We want to sell a bare frame kit for a palm-sized FPV quadcopter: 2.5 inch (63.5 mm) propellers, but able to carry a full-size digital HD video unit. It goes through hobby dealers. They want it built up on the counter and will sell spares for what breaks, so one hex key should take it apart. Count on 3,000 a year, at no more than 15 euros each to make, with tooling written off over three years. We mould plastics and make circuit boards. We don't stock carbon sheet and won't start, and our printers can't run soft filament.

The pilot adds the rest. Four 1106 motors, 14 mm across, pull 1.8 N each. They bolt down with four M2 screws on a 9 mm circle, have a shaft clip turning underneath, and swing their propellers within 20 mm above the seat. Two sets of 27 mm square boards, up to 10 mm high, have M2 holes at 20 by 20. The video unit is 44 x 38 x 14.5 mm, runs hot and needs 6 mm behind it for two elbow antenna plugs. Its antennas have 3 mm stems and must point apart, clear of the propellers. The camera is 20 mm wide, with an M2 pivot each side and a second M2 hole 6 mm below it. It should tilt from level to 45 degrees up. Unit, camera and antennas weigh 54 g. The battery hangs on a 10 mm strap.

Aim for 28 g for the kit and 200 g ready to fly. Built up but still bare, the kit must fit a case 135 wide, 125 long and 45 mm high. These things get crashed: allow for a 20 g landing flat, on one arm or upside down, and guard the camera when it goes in nose first.

The designer's answer:

Directions: x is to the right, y forward and z up, from a point midway between the rotors.

**What a crash asks**

A 200 g craft stopped at 20 g pushes with 0.2 × 9.81 × 20 = 39 N. Flat, each arm takes a quarter, 9.8 N. The other cases put all 39 N on one arm or on the cover. The video load pushes on its shelf with 0.054 × 9.81 × 20 = 10.6 N. Flight asks only 1.8 N of each arm.

**Fitting a 38 mm video unit between small propellers**

1. *The unit goes above the boards.* In one row, two 27 mm boards, the 44 mm unit, 6 mm of plug room and about 33 mm for the camera and its guards come to 137 mm. The case allows 125. So there are three levels: a bottom plate with motors and boards, a deck with the video unit, and a cover. Posts of 12 mm clear the 10 mm boards, with 10.7 mm left under the deck's screw heads.

2. *The rotors sit just outside the unit.* They stand at x ±51.5, y 39 in front and x ±50, y -39 behind. The nearest corner of the unit is about 4 mm from a propeller's tip. The tightest gap, nearly 3 mm, is at the cover's front legs.

3. *The arms are swept 18.5 degrees and meet the body near y ±27.* Arms aimed at the centre would run about 44 mm from the motor axis to the body's edge at x 16; these run 37. Arms straight across would be shorter still, but would meet the plate at y 39, beside the camera's opening.

**Arms without carbon**

4. *Both plates are bare woven glass epoxy (FR4), drilled and routed on our circuit board line.* Carbon is ruled out. Aluminium of the same thickness would make the 12 g bottom plate nearly half as heavy again.

5. *The bottom plate is 2.4 mm thick, in one piece, with arms 5.2 mm wide.* The section modulus is 5.2 × 2.4² / 6 = 5.0 mm³, and the arm keeps that width to about 30 mm from the motor. A flat landing gives 9.8 × 30 / 5.0 = 59 MPa. One arm alone sees 39 × 30 / 5.0 = 234 MPa, against about 280 MPa in tension. At 1.6 mm it would see over 500 MPa and break. At full thrust the arm bends about 0.14 mm. Glass epoxy is only about two fifths as stiff as carbon, which the pilot may notice in tuning.

6. *The deck is 1.6 mm thick.* Across the middle windows and tie notches 9.2 mm of width is left, so the video load gives about 50 MPa. Seven windows under the unit save about 2 g, and two 3 mm holes at its back edge let leads drop to the boards.

**Covering the hot unit without boxing it in**

7. *The cover's body is 35 mm wide and arched at the sides, so the unit stands out into the air.* A closed cover would be over 40 mm wide, heavier and hotter. The arches are 15.9 mm high: 14.5 for the unit, 1.1 for a cable tie and 0.3 of play. Three notches on each edge of the deck place the ties.

8. *The cover is injection moulded in polycarbonate, with a 1.1 mm wall.* A thermoformed cover needs cheaper tooling but has no pillars or bosses, so its screws would need brackets. The parting line follows the rim, which avoids slides. Two insert holes in the front legs lie across the mould's opening. To hold the price they are drilled in a jig.

**Guarding and tilting the camera**

9. *Two soft cheeks hold the camera, 20.4 mm apart.* They are TPU, moulded because our printers can't run it. They reach 17 mm ahead of the pivot. A 45 degree slot at 6 mm radius takes the second screw, and friction holds the angle. The pivot lies 0.6 mm below the deck's top. At 45 degrees a camera pivoted 10 mm from its back therefore reaches 10 / cos 45° + 0.6 = 14.7 mm behind the pivot there, to y 30.0. The sides of the deck's front notch run straight back to y 29.7 and let it pass. A notch 3 mm shallower would stop it at about 33 degrees, by estimate.

10. *Each cheek slides onto a front post.* Its 3.9 mm bore grips the 4 mm post, its 12.2 mm sleeve is squeezed between the plates, and its back rests on both plates' ends so that it can't turn.

11. *The cover's front screws pass back through the cheeks, splayed 6 degrees.* A driver held straight would hit the cheek's nose.

**Pointing the antennas**

12. *One moulded TPU mount carries two tubes, 27 degrees out from straight back and 25 up.* Their ends overhang the rear propellers in plan, but stay at least 25 mm above the motor seats. A 2.8 mm throat grips the 3 mm stem. Each lead crosses to the far tube, which gives it room to bend.

**Bought parts**

- Three aluminium standoffs, M2 x 12, tapped through.
- M2 button head screws: three 6 mm, six 5 mm and two 8 mm long, all for a 1.3 mm hex key.
- Two M2 locknuts and three brass M2 x 3 inserts.
- The post, deck and cover screws have a locking patch, as liquid thread locker cracks polycarbonate.

**Making**

- Bottom plate and deck: drill and rout from 2.4 and 1.6 mm sheet.
- Cheeks: mould in TPU, with cores for the post bore and the holes in the back.
- Antenna mount: mould in TPU, opening fore and aft, with slides for the bores and nut pockets.
- Cover: mould in polycarbonate, gated at the tail, then drill the legs.

**Assembly**

1. Screw the three posts to the bottom plate from below, to 0.15 N m.
2. Push a cheek down each front post.
3. Stand the antenna mount on the deck, press in its nuts and screw it from below.
4. Lay the deck on the posts and fix it with three 5 mm screws.
5. Set the inserts in the cover hot; this is done before the kit is packed.
6. Lower the cover; its feet locate on the deck screws' heads.
7. Drive one screw up into the tail boss and one back through each cheek, to 0.05 N m.

**Service and wiring**

On the bare kit, three screws free the cover and three more the deck; then the cheeks pull off. A 27 mm rear board covers the cover's tail screw, so with one fitted the bottom plate comes off first, by its three post screws. Motor wires run along the arms, and the camera cable passes over the deck's front notch.

**Check against the brief**

- Case, 135 x 125 x 45 mm: met, at about 122 x 109 x 39.
- Kit mass, 28 g: missed. The estimate is about 32 g; glass epoxy is denser than carbon. Will the buyer take 32 g? The bottom plate is the heaviest piece, and its arms have too little strength to spare for a thinner sheet.
- 200 g ready to fly: to be tested; the extra 4 g counts against it.
- Flat landing: to be tested. The arms see 59 MPa and the deck about 50, well inside the laminate's strength, but the posts, screws and plate's body are still to be worked out.
- Landing on one arm: to be tested. The arm has a margin of only 1.2, and the strips beside the plate's windows must be worked out before release.
- Upside-down landing and nose-first knocks: to be tested. The cover and its legs need a sum under the 39 N first. A lens longer than 17 mm ahead of its pivot isn't guarded and would need longer cheeks; the buyer must give its length.
- Camera tilt, 0 to 45 degrees: met for a camera pivoted within 10 mm of its back.
- Motors, propellers, boards and strap: met. Each motor gets its 9 mm circle and a 5 mm bore for the clip; propellers clear the kit by nearly 3 mm, boards have 10.7 mm for their 10, and the windows for the 10 mm strap open to nearly 12.
- Video unit: fits, with 6 mm for elbow plugs. Straight plugs don't fit. Cooling is to be tested.
- Antennas clear of the propellers: met at the tubes, at least 25 mm above the seats against the propellers' 20; sag of the antennas is to be tested.
- One hex key: it fits every screw, but the round posts have no flats and may turn with their screws, so this is to be tested. If they turn, they need a shape that the bottom plate holds. With a 27 mm rear board fitted, reaching the video unit takes three screws more, as the bottom plate must come off first.
- Counter build and spares: each piece can be replaced singly, but a broken arm takes a whole bottom plate. Covers must be supplied with their inserts set, as that needs heat.
- 15 euros: not costed. Pieces, and moulds spread over 9,000 kits, must be priced before release. Board-line laminate, a cover mould without slides and shared screws serve it; the slides in the soft pieces' moulds work against it.
- 3,000 a year: suits moulds and routed sheet.

design.py (build123d, millimetres) builds the pieces and their assembly, and ends with product, the parts list, where each made piece names the folder of its shop programs. Its other words: bodies: what moves as one, the first standing still; joins: how the copies of a body hold; joints: a tree, each at 0 in the pose drawn; after: joints that move first; holds_by: the pair that keeps a setting, or hand, or load; lifted: off the floor for this move; order: each copy with the way it comes from, and how far; show: about six seconds of the product at work; comes_out: pulls right out; carries: the load of its use; yearly: how many are made in a year; spec: the ratings, loads, sizes and flows of such a product; tools: tool points with their payload.

FILE: design.py
"""Frame kit of a 2.5 inch HD FPV quadcopter. x is the craft's right, y forward, z up."""

import functools
import math
from bisect import bisect
from itertools import accumulate

from build123d import *


# ---- Levels and fasteners
THREAD, PITCH = 2, 0.4
SCREW_HOLE = 2.1  # for the buyer's motors and boards
FRAME_HOLE = 2.2  # for the kit's own screws and the camera's
HEAD_D, HEAD_H, KEY, KEY_DEPTH = 3.5, 1.3, 1.3, 0.8  # M2 button head
POST_SCREW_L, TOP_SCREW_L, MOUNT_SCREW_L = 6, 5, 8  # deck and canopy take the same top screw
NUT_AF, NUT_H, NUT_RING_D, NUT_RING_H = 4, 1.6, 3.8, 0.6  # M2 nylon-insert nut
INSERT_D, INSERT_L = 3, 3
LEAD_IN = 0.3  # at the mouths of sleeves and bosses
SOFT_DRAFT = 0.75  # the soft pieces are moulded, as the printer takes no TPU
PLATE_T, DECK_T = 2.4, 1.6
POST_L = 12
PLATE_Z = HEAD_H
PLATE_TOP = PLATE_Z + PLATE_T
DECK_Z = PLATE_TOP + POST_L
DECK_TOP = DECK_Z + DECK_T
ON_BASE = (Align.CENTER, Align.CENTER, Align.MIN)

# ---- Posts: round M2 standoffs, tapped right through and screwed at both ends
POST_D, POST_CHAMFER = 4, 0.2
POST_X, POST_Y, TAIL_Y = 13.3, 37, -44
POSTS = [(-POST_X, POST_Y), (POST_X, POST_Y), (0, TAIL_Y)]

# ---- The canopy's own three screws, heights from the top of the deck
# Two run back through the cheeks into its legs, splayed so that a driver passes the cheek's nose.
LEG_SCREW_X, LEG_SCREW_Z, LEG_SCREW_OUT = 13.6, 3.9, 6
LEG_SCREW_GRIP, LEG_SCREW_HOLE = 1.7, 2.3  # the cheek's wall under the head, and its hole
LEG_SCREW_SEAT = LEG_SCREW_GRIP * math.cos(math.radians(LEG_SCREW_OUT))
BOSS_Y = -34.7  # the third runs up through the deck, and is reached through the tail window

# An outline is a list of corners: x, y, corner radius, and the hollow of the edge that follows.

# ---- Bottom plate
FRONT_MOTOR_X, REAR_MOTOR_X, MOTOR_Y = 51.5, 50, 39
ARM_W, ARM_SWEEP, ARM_L = 5.2, 18.5, 42
MOTOR_PCD, MOTOR_BORE = 9, 5  # 11xx motor base: 4 x M2 on a 9 mm circle
MOTORS = [(side * x, end * MOTOR_Y, 90 - side * (90 - end * ARM_SWEEP))
          for x, end in ((FRONT_MOTOR_X, 1), (REAR_MOTOR_X, -1)) for side in (1, -1)]  # x, y, heading of the arm
STACK, STACK_Y = 20, (15, -21.5)  # 20 x 20 M2 flight controller pattern
CAMERA_W, CAMERA_PLAY = 20, 0.4  # HD camera, across its mounting faces
BAY_X = (CAMERA_W + CAMERA_PLAY) / 2
PRONG_X, PRONG_Y = POST_X + 3.3, 40.5
ARM = [(0, 10.7, 1, 0.5), (-5.5, 4.7, 1, 0.6), (-5.8, -3.5, 1, 0.7),
       (-ARM_W / 2, -10.5, 0, 0), (-ARM_W / 2, -ARM_L, 0, 0)]
BODY = [(0, -51, 2.4, 3.1), (19.5, -30.8, 0, 0), (14.8, -26, 0, 1.9), (16, 27, 0, 0), (18, 27, 0, 0),
        (PRONG_X - 0.4, PRONG_Y, 1.5, 0), (BAY_X, PRONG_Y, 1, 0), (BAY_X, 32.5, 3, 0.5), (0, 28, 10, 0)]
ARM_ROOTS = [(19.3, -31.5, 5), (14.6, -24.3, 6), (16, 24.3, 7), (17.2, 30.4, 5)]  # x, y, blend radius
TAIL_WINDOW = [(0, -38.4, 2, 0.4), (8.3, -27, 1.5, 0), (0, -21.8, 4, 0)]
LONG_WINDOW = [(1.6, -18.6, 1.5, 0), (9.9, -21.2, 1.2, 1.6), (9.6, 0, 1.5, 0), (1.6, 9.8, 1.2, 0)]
STRAP_WINDOW = [(2.5, 15, 1.2, 0), (10.5, 7.5, 1.2, 0), (10.5, 22.5, 1.2, 0)]  # inner corner

# ---- Deck
VIDEO_L, VIDEO_W, VIDEO_H = 44, 38, 14.5  # HD video unit
VIDEO_Y = 0.8  # its middle
TIE_T, TIE_PLAY = 1.1, 0.3  # a 2.5 mm cable tie over the unit, and the gap above it
PLUG_L, PLUG_Z = 6, 12  # room behind the unit for its two MMCX elbow plugs
NOTCH_Y, NOTCH_W, NOTCH_DEPTH, NOTCH_R = (-9.3, 4.5, 15), 4.4, 0.9, 1.2  # for cable ties
NOTCHES = [(VIDEO_W / 2 - depth, y + way * (NOTCH_W / 2 - depth), NOTCH_R, 0)
           for y in NOTCH_Y for way, depth in ((-1, 0), (-1, NOTCH_DEPTH), (1, NOTCH_DEPTH), (1, 0))]
DECK = [(0, -47.5, 0, -0.9), (3.7, -44.6, 0, 0), (5.6, -35.6, 2, 0), (7.2, -34.8, 2, 0), (10.8, -29.9, 1.5, 0),
        (9.8, -27.3, 2, 0.9), (VIDEO_W / 2, -14.3, 2, 0), *NOTCHES, (VIDEO_W / 2, 18.6, 2, 0), (15, 25, 6, 0),
        (PRONG_X + 0.4, 32.5, 6, 0), (PRONG_X - 0.3, PRONG_Y, 1, 0), (BAY_X, PRONG_Y, 1, 0),
        (BAY_X, 28.5, 1.5, 0), (0, 25.8, 6, 0)]  # the front notch clears the back of a tilted camera
HEX_W, HEX_PITCH, HEX_POINT, HEX_R = 9, 11, 2.6, 1.2
HEX_ROWS = [(18.2, 13.6, 2), (3.6, 16, 3), (-11.4, 13.6, 2)]  # y, length, count
LEAD_HOLE, LEAD_X, LEAD_Y = 3, 5, -21.5

# ---- Cheeks, heights from the top of the bottom plate
CHEEK_Y = PRONG_Y  # its back seats on the ends of both plates, which keeps it pointing ahead
CHEEK = [(CHEEK_Y, -2.6, 1, 0), (55.5, -3.5, 4.5, 0), (62.2, 10, 6, 0), (58.5, 22.8, 5, 0), (CHEEK_Y, 28.4, 1, 0)]
CHEEK_T, CHEEK_TOP_T, CHEEK_WEB = 7, 1.7, 1.8
CHEEK_LOW, CHEEK_TUCK, CHEEK_ROLL = -4, 1.8, 8
CHEEK_FORM = [(40, 6.6, 29), (51, 4.6, 25.6), (63, 2.2, 22)]  # y, thickness, height
# The heads of the camera's screws lie in a recess: its floor, its mouth and its corner radius
RECESS_Y = CHEEK_Y + LEG_SCREW_GRIP  # its rear wall, where the canopy's screw bears
RECESS_BACK, RECESS_MOUTH_BACK = (RECESS_Y - (BAY_X + depth - LEG_SCREW_X) * math.tan(math.radians(LEG_SCREW_OUT))
                                  for depth in (CHEEK_WEB, CHEEK_T + 0.5))
RECESS = [(RECESS_BACK, 1.5, 1.5, 0), (53.3, 0.6, 2, 0), (58.3, 10, 3, 0), (55.5, 18, 2.5, 0), (RECESS_BACK, 19.8, 1, 0)]
RECESS_MOUTH = [(RECESS_MOUTH_BACK, 0, 2, 0), (55, -1.8, 3, 0), (61.5, 10, 4, 0), (58, 22, 3.5, 0), (RECESS_MOUTH_BACK, 21, 1.5, 0)]
RECESS_R = 0.4
GUSSETS, GUSSET_H, GUSSET_OUT, GUSSET_R = ((3.4, 3), (10, 1.8)), 3, 1.5, 0.6  # z and width of each, clear of the screw heads
BROW_CORE, BROW_X, BROW_Z, BROW_L = (3.2, 2.2), 12.5, 22.6, 6  # the thick brow is cored from behind
PIVOT_Y, PIVOT_Z, TILT_R, TILT = 44.7, 13, 6, 45
SLEEVE = [(BAY_X, 33.6, 0, 0), (PRONG_X + 0.2, 33.7, 3, 0),
          (PRONG_X - 0.3, CHEEK_Y + 0.8, 0, 0), (BAY_X, CHEEK_Y + 0.8, 0, 0)]
SLEEVE_L = POST_L + 0.2  # squeezed between the plates
SLEEVE_BORE = POST_D - 0.1  # pushed on by hand

# ---- Antenna mount, heights from the top of the deck
TUBE_TIP, TUBE_OUT, TUBE_UP = (19.8, -37.2, 19.1), 27, 25
TUBE_L, TUBE_BORE, TUBE_CHAMFER = 14.5, 3.4, 0.2
TUBE = [(TUBE_CHAMFER, 5.9), (5.5, 7), (10.5, 7.3), (TUBE_L, 6.4)]  # distance from the tip, diameter; it narrows under the hood
THROAT_D, THROAT_AT, THROAT_LEAD = 2.8, 12.5, 1  # stretches over the plug and grips a stem of 3 or more
PLUG_Y = VIDEO_Y - VIDEO_L / 2 - PLUG_L
PLUG_ROOM = [(PLUG_Y, -1, 0, 0), (PLUG_Y + PLUG_L, -1, 0, 0), (PLUG_Y + PLUG_L, VIDEO_H, 0, 0), (PLUG_Y, PLUG_Z, 1, 0)]
# The bridge joins the two legs, and its middle bends round the canopy's boss
BRIDGE = [(0, BOSS_Y + 4.6, 2.8, 0), (3.6, -34.9, 0.5, 0), (6.3, -34.9, 1, 0), (8.2, -31, 2, 0), (7, PLUG_Y, 0, 0)]
BRIDGE_H = 5
SADDLE_W, SADDLE_Z, SADDLE_R = 3.6, 2, 1  # it is thinned between the nuts
NUT_Z = 3.2  # floor of the nut pockets
MOUNT_X, MOUNT_Y = 5, -30.7
MOUNT_SCREWS = [(-MOUNT_X, MOUNT_Y), (MOUNT_X, MOUNT_Y)]
# Sections of a leg: height, x and y of the middle, length along the tube, thickness
LEG = [(0, 7, -30.3, 6.6, 5.3), (4, 8.9, -29.9, 7, 5), (8, 11.3, -28.9, 6.8, 4.9),
       (11.5, 14.1, -28.8, 6.8, 5), (14.5, 16.2, -30.3, 8.6, 4)]
LEG_R, LEG_BLEND = 1.3, 2.5

# ---- Canopy, heights from the top of the deck
WALL, DRAFT = 1.1, 1.5
SKIRT, REACH = 2, 70  # the lofts start this far below the deck, and the cuts run out this far
SPANS = 16  # in each section's spline
# Rows: y, half width at the deck, height, fullness (2 is an ellipse, more is squarer)
CANOPY = [(-47.6, 1.2, -0.5, 2.3), (-47.3, 2.1, 1.6, 2.3), (-46.3, 3.3, 4.3, 2.3), (-44, 4.6, 7.7, 2.3),
          (-40, 5.6, 11.4, 2.4), (-35, 6.7, 14.5, 2.5), (-28, 8.7, 17, 2.6), (-20, 11, 18.6, 2.7),
          (-10, 12.6, 19.9, 2.5), (0, 13.8, 20.5, 2.5), (9, 15.1, 20.7, 2.6), (17, 16.5, 20.6, 2.8),
          (24, 17.4, 20.1, 3.1), (30, 17.5, 18.9, 3.6), (36, 17.1, 17, 4.1), (42, 16.2, 14.7, 4.6)]
ROOM_FROM = 3  # the first hollow row; the tip of the tail is solid
# The rim seen from the side: it rises from the tail, and arches over the video unit and its ties to the front legs
BAY_Z = VIDEO_H + 0.5
ARCH_Y, WEB_Z = -2, 10
ARCH_Z = VIDEO_H + TIE_T + TIE_PLAY  # level all along, with no relief at each tie
ARCH_R = 6  # into the front leg, a little tight, so that it clears the video unit's front edge
RIM = [(-42.2, 0, 4, 0), (-38, 2.8, 8, 0), (-33, WEB_Z, 4, 0), (ARCH_Y - 4, WEB_Z, 0, 0), (ARCH_Y, ARCH_Z, 0, 0),
       (23.2, ARCH_Z, ARCH_R, 0), (33.8, 0, 0, 0)]
# The nose is scalloped for the camera
NOSE_Y = PRONG_Y - 0.4
NOSE = [(0, 36, 14, 0), (9.5, NOSE_Y, 0, 0), (20, NOSE_Y, 0, 0), (20, 50, 0, 0)]
# A hood lies over each antenna tube. Rows: distance ahead of its mouth, half width, height, fullness
HOOD_AT, HOOD_OUT, HOOD_SPRING, HOOD_BLEND = (13.9, -26.3), 24, 12, 3.3
HOOD = [(-10, 5.4, 19.7, 2.3), (-3, 5.4, 19.1, 2.3), (4, 5.5, 18.5, 2.4), (11, 5.9, 18.1, 2.5),
        (18, 6.9, 17.9, 2.5), (25, 8.1, 17.6, 2.5), (32, 8.4, 17.1, 2.4), (39, 7, 16, 2.2)]
MOUTH_X, MOUTH_OUT, MOUTH_R = 6.6, 33, 3
MOUTH_EDGE = [(x, HOOD_AT[1] + (x - HOOD_AT[0]) * math.tan(math.radians(MOUTH_OUT))) for x in (MOUTH_X, 30)]
MOUTH = [(MOUTH_X, -50, 0, 0), (30, -50, 0, 0), (*MOUTH_EDGE[1], 0, 0), (*MOUTH_EDGE[0], MOUTH_R, 0)]
# The side arch runs on under the hood, and falls behind the last tie
HOOD_END_Y = -31
UNDER_HOOD = [(4, ARCH_Y, 0, 0), (16, HOOD_END_Y, 0, 0), (REACH, HOOD_END_Y, 0, 0), (REACH, ARCH_Y, 0, 0)]
HOOD_RIM = [(HOOD_END_Y, 0, 0, 0), (ARCH_Y, 0, 0, 0), (ARCH_Y, ARCH_Z, 0, 0), (NOTCH_Y[0] - 3, ARCH_Z, 30, 0), (HOOD_END_Y, VIDEO_H, 0, 0)]
# A raised spine forks like a beetle's horns
SPINE_H, SPINE_R = 0.45, 1
SPINE = [(3.9, -28, 3.5, 0), (3.9, 13, 12, 0), (10.6, 28.5, 1.5, 0), (6.2, 31.4, 1.5, 0), (0, 20.8, 1.5, 0)]
BOSS_D, BOSS_DRAFT = 5, 0.75
PILLAR_R = 2.8
PILLAR = [(POST_X - PILLAR_R, POST_Y - PILLAR_R, PILLAR_R, 0), (25, POST_Y - PILLAR_R, 0, 0), (25, 45, 0, 0), (POST_X - PILLAR_R, 45, 0, 0)]
# Each pillar's inner front corner is eased, so that the mould's halves shut at a slant in the camera's opening
SHUT_OFF = 3
EASE_X, EASE_Y, EASE_L, EASE_H, EASE_R = 10.9, 39, 5, 12, 1
SOCKET_D, SOCKET_L = 4, HEAD_H + 0.2  # each foot is located by the head of a deck screw
BOSS_CORE, BOSS_CORE_L, TAIL_CORE_L = 2.5, 12, 4.7  # cored holes
LEG_CORE, LEG_CORE_Y, LEG_CORE_L = (2.7, 2), POST_Y - 0.8, 11.5  # behind the insert
INSERT_SUNK, LEG_HOLE_L = 0.3, 3.9  # drilled in the legs
PIP_D, PIP_Y = 2.8, -21
ROOT_R = 0.4  # at the roots of bosses


def both_sides(half):
    """A whole outline from one half; corners on x = 0 are shared."""
    back = [(-x, y, r, half[k - 1][3] if k else 0) for k, (x, y, r, _) in enumerate(half)][::-1]
    first = half[:-1] if half[-1][0] == 0 else half
    return first + (back[:-1] if half[0][0] == 0 else back)


def nearest(shapes, *point):
    return min(shapes, key=lambda s: s.distance_to(Vector(*point)))


def outline(corners):
    """A face bounded by lines and arcs, anticlockwise through the corners."""
    with BuildSketch(mode=Mode.PRIVATE) as sketch:
        with BuildLine():
            for (x, y, _, hollow), following in zip(corners, corners[1:] + corners[:1]):
                if hollow:
                    SagittaArc((x, y), following[:2], hollow)
                else:
                    Line((x, y), following[:2])
        make_face()
        for x, y, r, _ in corners:
            if r:
                fillet(nearest(sketch.vertices(), x, y), r)
    return sketch.sketch


def make_bottom_plate():
    """Four arms and the body in one piece. The origin lies under it, midway between the rotors."""
    with BuildPart() as plate:
        with BuildSketch() as plan:
            add(outline(both_sides(BODY)))
            for x, y, heading in MOTORS:
                with Locations(Location((x, y), heading - 90)):
                    add(outline(both_sides(ARM)))
            for x, y, r in ARM_ROOTS:
                fillet([nearest(plan.vertices(), side * x, y) for side in (1, -1)], r)
        extrude(amount=PLATE_T)
        with BuildSketch():
            add(outline(both_sides(TAIL_WINDOW)))
            add(outline(LONG_WINDOW))
            add(outline(STRAP_WINDOW))
            mirror(about=Plane.YZ)
        extrude(amount=PLATE_T, mode=Mode.SUBTRACT)
        with Locations(*[Location((x, y), heading) for x, y, heading in MOTORS]):
            Hole(MOTOR_BORE / 2)
            with PolarLocations(MOTOR_PCD / 2, 4, 45):
                Hole(SCREW_HOLE / 2)
        with Locations(*[(0, y) for y in STACK_Y]), GridLocations(STACK, STACK, 2, 2):
            Hole(SCREW_HOLE / 2)
        with Locations(*POSTS):
            Hole(FRAME_HOLE / 2)
    return plate.part


def make_deck():
    """The video unit's shelf. The origin lies under it, midway between the rotors."""
    with BuildPart() as deck:
        with BuildSketch():
            add(outline(both_sides(DECK)))
        extrude(amount=DECK_T)
        with BuildSketch():
            for y, length, count in HEX_ROWS:
                flank = length / 2 - HEX_POINT
                half = [(0, -length / 2), (HEX_W / 2, -flank), (HEX_W / 2, flank), (0, length / 2)]
                with Locations((0, y)), GridLocations(HEX_PITCH, 0, count, 1):
                    add(outline(both_sides([(*corner, HEX_R, 0) for corner in half])))
        extrude(amount=DECK_T, mode=Mode.SUBTRACT)
        with Locations((LEAD_X, LEAD_Y), (-LEAD_X, LEAD_Y)):
            Hole(LEAD_HOLE / 2)
        with Locations(*POSTS, *MOUNT_SCREWS, (0, BOSS_Y)):
            Hole(FRAME_HOLE / 2)
    return deck.part


def leg_plane(side, floor=0):
    """Where a leg of the canopy meets its cheek, facing out along the screw; floor is the height of the deck's top."""
    out = math.radians(LEG_SCREW_OUT)
    return Plane((side * LEG_SCREW_X, CHEEK_Y, floor + LEG_SCREW_Z), z_dir=(side * math.sin(out), math.cos(out), 0))


def tube_plane():
    """The tip of the right antenna tube, facing out."""
    out, up = math.radians(TUBE_OUT), math.radians(TUBE_UP)
    return Plane(TUBE_TIP, z_dir=(math.sin(out) * math.cos(up), -math.cos(out) * math.cos(up), math.sin(up)))


def sleeve_bore(run_out=1):
    """The room for the post in the right cheek, with the lead-in at its foot."""
    with BuildPart(mode=Mode.PRIVATE) as bore:
        with Locations((POST_X, POST_Y, -run_out)):
            Cylinder(SLEEVE_BORE / 2 + LEAD_IN, run_out, align=ON_BASE)
        with Locations((POST_X, POST_Y)):
            Cone(SLEEVE_BORE / 2 + LEAD_IN, SLEEVE_BORE / 2, LEAD_IN, align=ON_BASE)
            Cylinder(SLEEVE_BORE / 2, SLEEVE_L + 1, align=ON_BASE)
    return bore.part


def back_holes(run_out=1):
    """The holes in the back of the right cheek: one for the canopy's screw, and the core of the brow."""
    with BuildPart(mode=Mode.PRIVATE) as holes:
        middle = leg_plane(1, POST_L + DECK_T).offset(LEG_SCREW_SEAT / 2).origin
        with BuildSketch(Plane(middle, z_dir=(0, -1, 0)).offset(-LEG_SCREW_GRIP)):
            Circle(LEG_SCREW_HOLE / 2)
        extrude(amount=2 * LEG_SCREW_GRIP + run_out)
        with BuildSketch(Plane.XZ.offset(-CHEEK_Y)) as core, Locations((BROW_X, BROW_Z)):
            SlotOverall(*BROW_CORE, rotation=90)
        extrude(core.sketch, amount=-BROW_L, taper=DRAFT)
        extrude(core.sketch, amount=run_out)
    return holes.part


@functools.cache
def make_right_cheek():
    """The origin lies on the middle plane, on top of the bottom plate."""
    inner = Plane.YZ.offset(BAY_X)
    with BuildPart() as cheek:
        with BuildSketch(inner):
            add(outline(CHEEK))
        extrude(amount=CHEEK_T, taper=SOFT_DRAFT)
        # The outer face falls toward the nose and rolls over into the top edge, as the canopy does.
        sections = []
        for y, thick, top in CHEEK_FORM:
            with BuildSketch(Plane.XZ.offset(-y).shift_origin((BAY_X, y, 0)), mode=Mode.PRIVATE) as form:
                with BuildLine():
                    Polyline((CHEEK_TOP_T, top), (-1, top), (-1, CHEEK_LOW), (thick - CHEEK_TUCK, CHEEK_LOW))
                    ThreePointArc((thick - CHEEK_TUCK, CHEEK_LOW), (thick - CHEEK_TUCK / 4, CHEEK_LOW / 2), (thick, 1))
                    flank = Line((thick, 1), (thick, top - CHEEK_ROLL))
                    TangentArc(flank @ 1, (CHEEK_TOP_T, top), tangent=flank % 1)
                make_face()
            sections.append(form.sketch)
        loft(sections, mode=Mode.INTERSECT)
        with BuildSketch(inner.offset(CHEEK_WEB)):
            add(outline(RECESS))
        with BuildSketch(inner.offset(CHEEK_T + 0.5)):
            add(outline(RECESS_MOUTH))
        loft(mode=Mode.SUBTRACT)
        fillet(nearest(cheek.faces(), BAY_X + CHEEK_WEB, PIVOT_Y + TILT_R, PIVOT_Z).edges(), RECESS_R)
        with BuildPart(mode=Mode.PRIVATE) as gussets:
            with BuildSketch(inner.offset(CHEEK_WEB - RECESS_R)):
                for z, width in GUSSETS:
                    with Locations((RECESS_Y, z)):
                        Rectangle(2 * GUSSET_OUT, width)
            extrude(amount=GUSSET_H + RECESS_R, taper=DRAFT)
            fillet(gussets.edges().group_by(Axis.X)[-1] + gussets.edges().group_by(Axis.X)[1], GUSSET_R)
        add(gussets.part)
        with BuildPart(mode=Mode.PRIVATE) as sleeve:
            with BuildSketch():
                add(outline(SLEEVE))
            extrude(amount=SLEEVE_L)
            with BuildSketch(inner), Locations((POST_Y, SLEEVE_L / 2)):
                Rectangle(2 * CHEEK_T, SLEEVE_L)
            extrude(amount=CHEEK_T, taper=SOFT_DRAFT, mode=Mode.INTERSECT)
        add(sleeve.part)
        add([sleeve_bore(), back_holes()], mode=Mode.SUBTRACT)
        # HD camera side face: M2 pivot, and an M2 screw that sets the tilt
        with BuildSketch(inner):
            with Locations((PIVOT_Y, PIVOT_Z)):
                Circle(FRAME_HOLE / 2)
            with BuildLine(mode=Mode.PRIVATE):
                swing = CenterArc((PIVOT_Y, PIVOT_Z), TILT_R, -90, TILT)
            SlotArc(swing, FRAME_HOLE)
        extrude(amount=CHEEK_T, mode=Mode.SUBTRACT)
    return cheek.part


def make_left_cheek():
    with BuildPart() as cheek:
        add(make_right_cheek())
        mirror(about=Plane.YZ, mode=Mode.REPLACE)
    return cheek.part


def tube_bore(run_out=1):
    """The room for the antenna in the right tube."""
    tip = tube_plane()
    with BuildPart(mode=Mode.PRIVATE) as bore:
        with BuildSketch(Plane(tip.origin, x_dir=tip.x_dir, z_dir=tip.y_dir)):
            mouth = TUBE_BORE / 2 + TUBE_CHAMFER
            Polygon((0, -run_out), (mouth, -run_out), (mouth, 0), (TUBE_BORE / 2, TUBE_CHAMFER), (TUBE_BORE / 2, THROAT_AT - THROAT_LEAD),
                    (THROAT_D / 2, THROAT_AT), (THROAT_D / 2, TUBE_L + 1), (0, TUBE_L + 1), align=None)
        revolve(axis=Axis(tip.origin, tip.z_dir))
    return bore.part


def nut_pockets(run_out=1):
    """The room for both nuts and their screws in the antenna mount. The soft pockets are drawn at the nuts' size."""
    with BuildPart(mode=Mode.PRIVATE) as pockets:
        with BuildSketch(Plane.XY.offset(NUT_Z)), Locations(*MOUNT_SCREWS):
            RegularPolygon(NUT_AF / 2, 6, major_radius=False, rotation=30)
        extrude(amount=BRIDGE_H - NUT_Z + run_out)
        with BuildSketch(), Locations(*MOUNT_SCREWS):
            Circle(FRAME_HOLE / 2)
        extrude(amount=NUT_Z)
    return pockets.part


@functools.cache
def mount_body():
    """The antenna mount without its holes."""
    tip = tube_plane()
    with BuildPart(mode=Mode.PRIVATE) as body:
        for z, x, y, length, thick in LEG:
            with BuildSketch(Plane.XY.offset(z)), Locations((x, y)):
                RectangleRounded(thick, length, LEG_R, rotation=TUBE_OUT)
        loft()
        with BuildSketch(Plane(tip.origin, x_dir=tip.x_dir, z_dir=tip.y_dir)):
            with BuildLine():
                flank = Spline(*((d / 2, along) for along, d in TUBE))
                Polyline(flank @ 1, (0, TUBE_L), (0, 0), ((flank @ 0).X - TUBE_CHAMFER, 0), flank @ 0)
            make_face()
        revolve(axis=Axis(tip.origin, tip.z_dir))
        lofted = body.faces().filter_by(GeomType.BSPLINE)
        fillet(seams(body, lofted, body.faces().filter_by(GeomType.REVOLUTION)), LEG_BLEND)
        with BuildSketch(Plane.YZ):
            add(outline(PLUG_ROOM))
        extrude(amount=VIDEO_W, mode=Mode.SUBTRACT)
        mirror(about=Plane.YZ)
        with BuildSketch():
            add(outline(both_sides(BRIDGE)))
        extrude(amount=BRIDGE_H)
        with BuildSketch(Plane.XZ), Locations((0, SADDLE_Z)):
            RectangleRounded(SADDLE_W, 2 * BRIDGE_H, SADDLE_R, align=(Align.CENTER, Align.MIN))
        extrude(amount=REACH, mode=Mode.SUBTRACT)
    return body.part


def make_antenna_mount():
    """The origin lies on the middle plane, on top of the deck."""
    with BuildPart() as mount:
        add(mount_body())
        add([tube_bore(), tube_bore().mirror(Plane.YZ), nut_pockets(BRIDGE_H)], mode=Mode.SUBTRACT)
    return mount.part


def dome_section(y, half, high, full, base, spring):
    """An arch across y: drafted flanks from base up to spring, then a superellipse up to high."""
    slope = math.tan(math.radians(DRAFT))
    lean = min(slope * (high - spring), half / 3)
    turns = [k * math.pi / 400 for k in range(401)]
    rises = [0, *(math.sin(t) ** (2 / full) for t in turns[1:-1]), 0]
    fine = [Vector((half - lean * rise) * math.copysign(abs(math.cos(t)) ** (2 / full), math.cos(t)), y, spring + (high - spring) * rise)
            for t, rise in zip(turns, rises)]
    if spring > base:
        foot = half + slope * (spring - base)
        fine = [Vector(foot, y, base), *fine, Vector(-foot, y, base)]
    run = [0, *accumulate((b - a).length for a, b in zip(fine, fine[1:]))]
    points = [fine[0]]
    for along in (run[-1] * k / SPANS for k in range(1, SPANS)):
        i = bisect(run, along) - 1
        points.append(fine[i] + (fine[i + 1] - fine[i]) * ((along - run[i]) / (run[i + 1] - run[i])))
    ways = [Vector(-slope, 0, way).normalized() * (run[-1] / SPANS) for way in (1, -1)]
    arch = Edge.make_spline([*points, fine[-1]], ways, parameters=list(range(SPANS + 1)), scale=False)
    return Wire([arch, Edge.make_line(fine[-1], fine[0])])


def dome(rows, spring, wall=0):
    """A smooth solid along y through the rows; with a wall, the room inside it."""
    if wall:
        near = [(rows[max(k - 1, 0)], rows[min(k + 1, len(rows) - 1)]) for k in range(len(rows))]
        rows = [(row[0], *(row[i] - wall * math.hypot(1, (b[i] - a[i]) / (b[0] - a[0])) for i in (1, 2)), row[3])
                for row, (a, b) in zip(rows, near)]
    return Solid.make_loft([dome_section(*row, -SKIRT - wall, spring) for row in rows])


def seams(solid, first, second):
    """The edges where a face of the first list meets another face of the second."""
    return [edge for edge in solid.edges()
            if any(a != b and edge in b.edges() for a in first if edge in a.edges() for b in second)]


def shoulders(body, hood, blend):
    """The body with an antenna hood blended into each side."""
    right = Pos(*HOOD_AT) * Rot(Z=HOOD_OUT) * hood
    with BuildPart(mode=Mode.PRIVATE) as whole:
        add([body, right])
        add(right.mirror(Plane.YZ))
        curved = whole.faces().filter_by(GeomType.BSPLINE)
        fillet(seams(whole, curved, curved), blend)
    return whole.part


@functools.cache
def canopy_skin():
    """The canopy as one solid, before it is hollowed and its rim is cut."""
    body = dome(CANOPY, -SKIRT)
    with BuildPart(mode=Mode.PRIVATE) as spine:
        with BuildSketch(Plane.XY.offset(BAY_Z)):
            add(outline(both_sides(SPINE)))
        extrude(amount=BAY_Z)
        add(Pos(Z=SPINE_H) * body, mode=Mode.INTERSECT)
        fillet(spine.faces().filter_by(GeomType.BSPLINE).edges(), SPINE_R)
    with BuildPart(mode=Mode.PRIVATE) as skin:
        add(shoulders(body, dome(HOOD, HOOD_SPRING), HOOD_BLEND))
        add(spine.part)
        with BuildSketch(Plane.XY.offset(BAY_Z)) as ends:
            add(outline(both_sides(NOSE)))
            add(outline(MOUTH))
            mirror(about=Plane.YZ)
        extrude(ends.sketch, amount=BAY_Z, taper=-DRAFT, mode=Mode.SUBTRACT)
        extrude(ends.sketch, amount=-BAY_Z - 2 * SKIRT, taper=DRAFT, mode=Mode.SUBTRACT)
    return skin.part


@functools.cache
def canopy_room():
    """The room under the canopy and in its upright holes; it runs on past the open ends."""
    with BuildPart(mode=Mode.PRIVATE) as room:
        add(shoulders(dome(CANOPY[ROOM_FROM:], -SKIRT, WALL), dome(HOOD, HOOD_SPRING, WALL), HOOD_BLEND + WALL))
        # Two pillars run into the front legs, the tip of the tail is the third foot, and a boss stands ahead of it.
        with BuildSketch(Plane.XY.offset(-2 * SKIRT)):
            add(outline(PILLAR))
            mirror(about=Plane.YZ)
            with Locations((0, TAIL_Y)):
                Rectangle(4 * PILLAR_R, 2 * PILLAR_R)
            with Locations((0, BOSS_Y)):
                Circle(BOSS_D / 2)
        extrude(amount=2 * BAY_Z, taper=-BOSS_DRAFT, mode=Mode.SUBTRACT)
        # A pip under the spine ends just above the rear of the video unit.
        with BuildSketch(Plane.XY.offset(BAY_Z)), Locations((0, PIP_Y)):
            Circle(PIP_D / 2)
        extrude(amount=BAY_Z, taper=-DRAFT, mode=Mode.SUBTRACT)
        roof = room.faces().sort_by(SortBy.AREA)[-1:]
        feet = [face for face in room.faces() if any(face.distance_to((x, y, INSERT_L)) < PILLAR_R * 1.1 for x, y in POSTS)]
        fillet(seams(room, roof, feet + room.faces().filter_by(GeomType.CONE)), ROOT_R)
        with BuildSketch(), Locations((0, EASE_Y + EASE_L / 2)):
            RectangleRounded(2 * EASE_X, EASE_L, EASE_R)
        extrude(amount=EASE_H, taper=SHUT_OFF)
        for x, y, d, depth in (*((x, y, SOCKET_D, SOCKET_L) for x, y in POSTS), (0, BOSS_Y, INSERT_D, INSERT_L)):
            with Locations((x, y, -SKIRT)):
                Cylinder(d / 2, SKIRT + depth, align=ON_BASE)
            with Locations((x, y, -LEAD_IN)):
                Cone(d / 2 + 2 * LEAD_IN, d / 2 - LEAD_IN, 3 * LEAD_IN, align=ON_BASE)
        for y, start, end in ((TAIL_Y, SOCKET_L, TAIL_CORE_L), (BOSS_Y, INSERT_L, BOSS_CORE_L)):
            with BuildSketch(Plane.XY.offset(start)), Locations((0, y)):
                Circle(BOSS_CORE / 2)
            extrude(amount=end - start, taper=BOSS_DRAFT)
        with BuildSketch(Plane.XY.offset(SOCKET_L)), Locations((-POST_X, LEG_CORE_Y), (POST_X, LEG_CORE_Y)):
            SlotOverall(*LEG_CORE)
        extrude(amount=LEG_CORE_L - SOCKET_L, taper=BOSS_DRAFT)
    return room.part


@functools.cache
def under_rim():
    """All that lies below the canopy's rim, but for its boss."""
    with BuildPart(mode=Mode.PRIVATE) as under:
        with BuildSketch(Plane.YZ):
            add(outline(HOOD_RIM))
        extrude(amount=REACH, both=True)
        with BuildSketch():
            add(outline(UNDER_HOOD))
            mirror(about=Plane.YZ)
        extrude(amount=2 * ARCH_Z, mode=Mode.INTERSECT)
        with BuildSketch(Plane.YZ):
            add(outline([(-REACH, 0, 0, 0), (-REACH, -REACH, 0, 0), (REACH, -REACH, 0, 0), (REACH, 0, 0, 0), *RIM[::-1]]))
        extrude(amount=REACH, both=True)
        with Locations((0, BOSS_Y)):
            Cylinder(BOSS_D / 2 + LEAD_IN, WEB_Z + 1, align=ON_BASE, mode=Mode.SUBTRACT)
    return under.part


def make_canopy():
    """The origin lies on the middle plane, on top of the deck."""
    with BuildPart() as canopy:
        add(canopy_skin())
        add(canopy_room(), mode=Mode.SUBTRACT)
        add(under_rim(), mode=Mode.SUBTRACT)
        with Locations(leg_plane(-1), leg_plane(1)):
            CounterSinkHole(INSERT_D / 2, INSERT_D / 2 + LEAD_IN, LEG_HOLE_L, 90)
    return canopy.part


def make_post():
    """The origin lies in its foot."""
    with BuildPart() as post:
        Cylinder(POST_D / 2, POST_L, align=ON_BASE)
        chamfer(post.edges().filter_by(GeomType.CIRCLE), POST_CHAMFER)
        Hole(THREAD / 2)
    return post.part


def make_button_screw(length):
    """ISO 7380 pattern, M2. The origin lies under the head."""
    with BuildPart() as screw:
        with BuildSketch(Plane.XZ):
            with BuildLine():
                r, tip = THREAD / 2, PITCH * 0.6
                shank = Polyline((KEY * 0.7, HEAD_H), (0, HEAD_H), (0, -length), (r - tip, -length), (r, tip - length), (r, 0),
                                 (HEAD_D / 2, 0), (HEAD_D / 2, HEAD_H / 4))
                RadiusArc(shank @ 1, shank @ 0, -HEAD_D / 2)
            make_face()
        revolve(axis=Axis.Z)
        with BuildSketch(Plane.XY.offset(HEAD_H)):
            RegularPolygon(KEY / 2, 6, major_radius=False)
        extrude(amount=-KEY_DEPTH, mode=Mode.SUBTRACT)
    return screw.part


def make_nut():
    with BuildPart() as nut:
        with BuildSketch():
            RegularPolygon(NUT_AF / 2, 6, major_radius=False)
        extrude(amount=NUT_H)
        with Locations((0, 0, NUT_H)):
            Cone(NUT_RING_D / 2, (NUT_RING_D - NUT_RING_H) / 2, NUT_RING_H, align=ON_BASE)
        Hole(THREAD / 2)
    return nut.part


def make_insert():
    with BuildPart() as insert:
        with BuildSketch():
            Circle(INSERT_D / 2)
            Circle(THREAD / 2, mode=Mode.SUBTRACT)
        extrude(amount=-INSERT_L)
    return insert.part


if __name__ == "__main__":
    post, nut, insert = make_post(), make_nut(), make_insert()
    post_screw, top_screw, mount_screw = map(make_button_screw, (POST_SCREW_L, TOP_SCREW_L, MOUNT_SCREW_L))
    legs = [leg_plane(side, DECK_TOP).location for side in (-1, 1)]
    assembly = Compound(children=[
        Location((0, 0, PLATE_Z)) * make_bottom_plate(),  # Bottom plate-1
        Location((0, 0, DECK_Z)) * make_deck(),  # Deck-1
        *[Location((x, y, PLATE_TOP)) * post for x, y in POSTS],  # Post
        Location((0, 0, PLATE_TOP)) * make_left_cheek(),  # Left cheek-1
        Location((0, 0, PLATE_TOP)) * make_right_cheek(),  # Right cheek-1
        Location((0, 0, DECK_TOP)) * make_antenna_mount(),  # Antenna mount-1
        Location((0, 0, DECK_TOP)) * make_canopy(),  # Canopy-1
        *[leg * Pos(Z=-INSERT_SUNK) * insert for leg in legs],  # Insert
        Location((0, BOSS_Y, DECK_TOP), (180, 0, 0)) * insert,  # Insert-3
        *[Location((x, y, PLATE_Z), (180, 0, 0)) * post_screw for x, y in POSTS],  # Post screw
        *[Location((x, y, DECK_TOP)) * top_screw for x, y in POSTS],  # Top screw
        *[leg * Pos(Z=LEG_SCREW_SEAT) * top_screw for leg in legs],  # Top screw
        Location((0, BOSS_Y, DECK_Z), (180, 0, 0)) * top_screw,  # Top screw-6
        *[Location((x, y, DECK_Z), (180, 0, 0)) * mount_screw for x, y in MOUNT_SCREWS],  # Mount screw
        *[Location((x, y, DECK_TOP + NUT_Z), (0, 0, 30)) * nut for x, y in MOUNT_SCREWS],  # Nut
    ])


def copies(name, count):
    return [f"{name}-{k + 1}" for k in range(count)]


def button_screw(length, extra=""):
    return {"bought": f"button head socket screw M2x{length}{extra}", "material": "bolt steel 23MnB4", "finish": "blackened steel",
            "threads": [{"male": True, "d": THREAD, "pitch": PITCH, "from": [0, 0, 0], "to": [0, 0, -length]}]}


def turned(travel):
    """The degrees that move an M2 screw so far."""
    return round(360 * travel / PITCH)


THRUST = 1.8  # newtons a rotor
VIDEO_KG, FLYING_KG = 0.054, 0.2  # the video unit with camera and antennas; the finished craft, an estimate
LANDING_G = 20  # a hard landing: flat on all four arms, on one arm, or on the canopy; an estimate
KNOCK = round(FLYING_KG * 9.81 * LANDING_G)
UP, DOWN = [0, 0, 1], [0, 0, -1]
DECK_SCREWS = {"left deck screw": "Top screw-1", "right deck screw": "Top screw-2", "tail deck screw": "Top screw-3"}
SCREWS = {"left screw": "Top screw-4", "right screw": "Top screw-5", "tail screw": "Top screw-6"}  # the canopy's
GUARDS = {"left guard": "Left cheek-1", "right guard": "Right cheek-1"}
SCREW_AT = [*(list(leg_plane(side, DECK_TOP).origin) for side in (-1, 1)), [0, BOSS_Y, DECK_TOP]]
SCREW_WAY = [*(list(leg_plane(side).z_dir) for side in (-1, 1)), DOWN]
CANOPY_LIFT, DECK_LIFT, GUARD_LIFT, LEG_SCREW_DRAW = 42, 18, POST_L + DECK_T, 21
SCREWS_FREE = dict(zip(SCREWS, map(turned, (LEG_SCREW_DRAW, LEG_SCREW_DRAW, TOP_SCREW_L))))
SCREWS_OUT = {**SCREWS_FREE, "tail screw": turned(TOP_SCREW_L + CANOPY_LIFT)}
DECK_SCREWS_OUT = dict.fromkeys(DECK_SCREWS, turned(DECK_LIFT + TOP_SCREW_L + 1))
OPEN = {**SCREWS_OUT, "canopy": CANOPY_LIFT}
LAMINATE = {"material": "FR4", "finish": "#323234 plastic"}
SOFT = {"material": "TPU", "finish": "#242426 plastic"}  # 95 Shore A

product = {
    "name": "Beetle 2.5 inch HD quadcopter frame kit",
    "yearly": 3000,
    "pieces": {
        "Bottom plate": {"folder": "bottom_plate", **LAMINATE},
        "Deck": {"folder": "deck", **LAMINATE},
        "Left cheek": {"folder": "left_cheek", **SOFT},
        "Right cheek": {"folder": "right_cheek", **SOFT},
        "Antenna mount": {"folder": "antenna_mount", **SOFT},
        "Canopy": {"folder": "canopy", "material": "PC", "finish": "#38383c gloss plastic"},
        "Post": {"bought": f"round standoff M2x{POST_L}, {POST_D} across, tapped through",
                 "material": "aluminium 6061-T6", "finish": "black anodised",
                 "threads": [{"male": False, "d": THREAD, "pitch": PITCH, "from": [0, 0, 0], "to": [0, 0, POST_L]}]},
        "Insert": {"bought": f"INSERT M2x{INSERT_L}"},
        # The patch locks them, as liquid thread locker cracks polycarbonate.
        "Post screw": button_screw(POST_SCREW_L, " with locking patch"),  # tightened to 0.15 N m
        "Top screw": button_screw(TOP_SCREW_L, " with locking patch"),  # 0.15 N m in a post, 0.05 N m in an insert
        "Mount screw": button_screw(MOUNT_SCREW_L),
        "Nut": {"bought": "ISO10511 M2"},
    },
    "bodies": {"frame": ["Bottom plate-1", *copies("Post", 3), *copies("Post screw", 3)],
               "deck": ["Deck-1", "Antenna mount-1", *copies("Mount screw", 2), *copies("Nut", 2)],
               "canopy": ["Canopy-1", *copies("Insert", 3)],
               **{name: [copy] for name, copy in (GUARDS | SCREWS | DECK_SCREWS).items()}},
    # The kit is sold without motors, boards or camera, so nothing is driven and there are no cables.
    # It opens for them: with its own three screws out the canopy lifts off the video bay, and the frame stays whole.
    # With three more out the deck lifts off the board bay, and the cheeks can be drawn off their posts.
    "joints": [
        {"name": "canopy", "type": "slide", "on": "frame", "moves": "canopy", "at": [0, 0, DECK_TOP], "axis": UP,
         "range": [0, CANOPY_LIFT], "comes_out": True, "lifted": True, "holds_by": ["Top screw-6", "Deck-1"], "after": SCREWS_OUT},
        *[{"name": name, "type": "screw", "on": "canopy", "moves": name, "at": at, "axis": way, "pitch": PITCH,
           "range": [0, SCREWS_OUT[name]], "comes_out": True, "lifted": True} for name, at, way in zip(SCREWS, SCREW_AT, SCREW_WAY)],
        *[{"name": name, "type": "screw", "on": "frame", "moves": name, "at": [x, y, DECK_Z], "axis": UP, "pitch": PITCH,
           "range": [0, DECK_SCREWS_OUT[name]], "comes_out": True, "lifted": True, "after": OPEN}
          for name, (x, y) in zip(DECK_SCREWS, POSTS)],
        # Its screws draw the deck onto the posts, against the cheeks' soft sleeves.
        {"name": "deck", "type": "slide", "on": "frame", "moves": "deck", "at": [0, 0, DECK_Z], "axis": UP,
         "range": [0, DECK_LIFT], "comes_out": True, "lifted": True, "holds_by": ["Left cheek-1", "Deck-1"],
         "after": OPEN | DECK_SCREWS_OUT},
        *[{"name": name, "type": "slide", "on": "frame", "moves": name, "at": [x, y, PLATE_TOP], "axis": UP,
           "range": [0, GUARD_LIFT], "comes_out": True, "lifted": True, "holds_by": [cheek, "Deck-1"],
           "after": {**OPEN, **DECK_SCREWS_OUT, "deck": DECK_LIFT}} for (name, cheek), (x, y) in zip(GUARDS.items(), POSTS)],
    ],
    "show": [{"move": SCREWS_FREE, "seconds": 0.7}, {"move": OPEN, "seconds": 0.9}, {"move": DECK_SCREWS_OUT, "seconds": 0.6},
             {"move": {"deck": DECK_LIFT}, "seconds": 0.6}, {"move": dict.fromkeys(GUARDS, GUARD_LIFT), "seconds": 0.5},
             {"move": dict.fromkeys(GUARDS, 0), "seconds": 0.5}, {"move": {"deck": 0}, "seconds": 0.6},
             {"move": dict.fromkeys(DECK_SCREWS, 0), "seconds": 0.6}, {"move": {**SCREWS_FREE, "canopy": 0}, "seconds": 0.9},
             {"move": dict.fromkeys(SCREWS, 0), "seconds": 0.7}],
    "joins": [[insert, "Canopy-1", "press"] for insert in copies("Insert", 3)],  # knurled and set in hot
    # Each piece is fast before the next one comes.
    "order": [
        {"put": ["Bottom plate-1"]},
        *[step for post, screw in zip(copies("Post", 3), copies("Post screw", 3))
          for step in ({"put": [post], "from": UP, "travel": 10}, {"put": [screw], "from": DOWN, "travel": 10})],
        {"put": list(GUARDS.values()), "from": UP, "travel": 20},
        {"group": "shelf", "steps": [{"put": ["Deck-1"]}, {"put": ["Antenna mount-1"], "from": UP, "travel": 25},
                                     {"put": copies("Nut", 2), "from": UP, "travel": 20},
                                     {"put": copies("Mount screw", 2), "from": DOWN, "travel": 12}]},
        {"put": ["@shelf"], "from": UP, "travel": 20},
        {"put": list(DECK_SCREWS.values()), "from": UP, "travel": 25},
        {"group": "shell", "steps": [{"put": ["Canopy-1"]},
                                     *[{"put": [insert], "from": way, "travel": 8}
                                       for insert, way in zip(copies("Insert", 3), SCREW_WAY)]]},
        {"put": ["@shell"], "from": UP, "travel": 30},
        *[{"put": [screw], "from": way, "travel": 28} for screw, way in zip(SCREWS.values(), SCREW_WAY)][::-1],
    ],
    "tools": [{"on": "Deck-1", "at": [0, VIDEO_Y, DECK_TOP + VIDEO_H / 2], "payload_kg": VIDEO_KG}],
    "carries": [{"on": ["Deck-1"], "newtons": round(VIDEO_KG * 9.81 * LANDING_G, 1)}],
    "spec": {"grams": 28,
             "mates": [["Bottom plate-1", f"PCD {MOTOR_PCD}"], ["Bottom plate-1", f"holes {STACK}"]],
             "loads": [*[{"on": "Bottom plate-1", "newtons": newtons, "way": UP, "at": [x, y, PLATE_TOP]}
                         for newtons in (THRUST, KNOCK / 4, KNOCK) for x, y, _ in MOTORS],
                       {"on": "Canopy-1", "newtons": KNOCK, "way": DOWN}]},
}
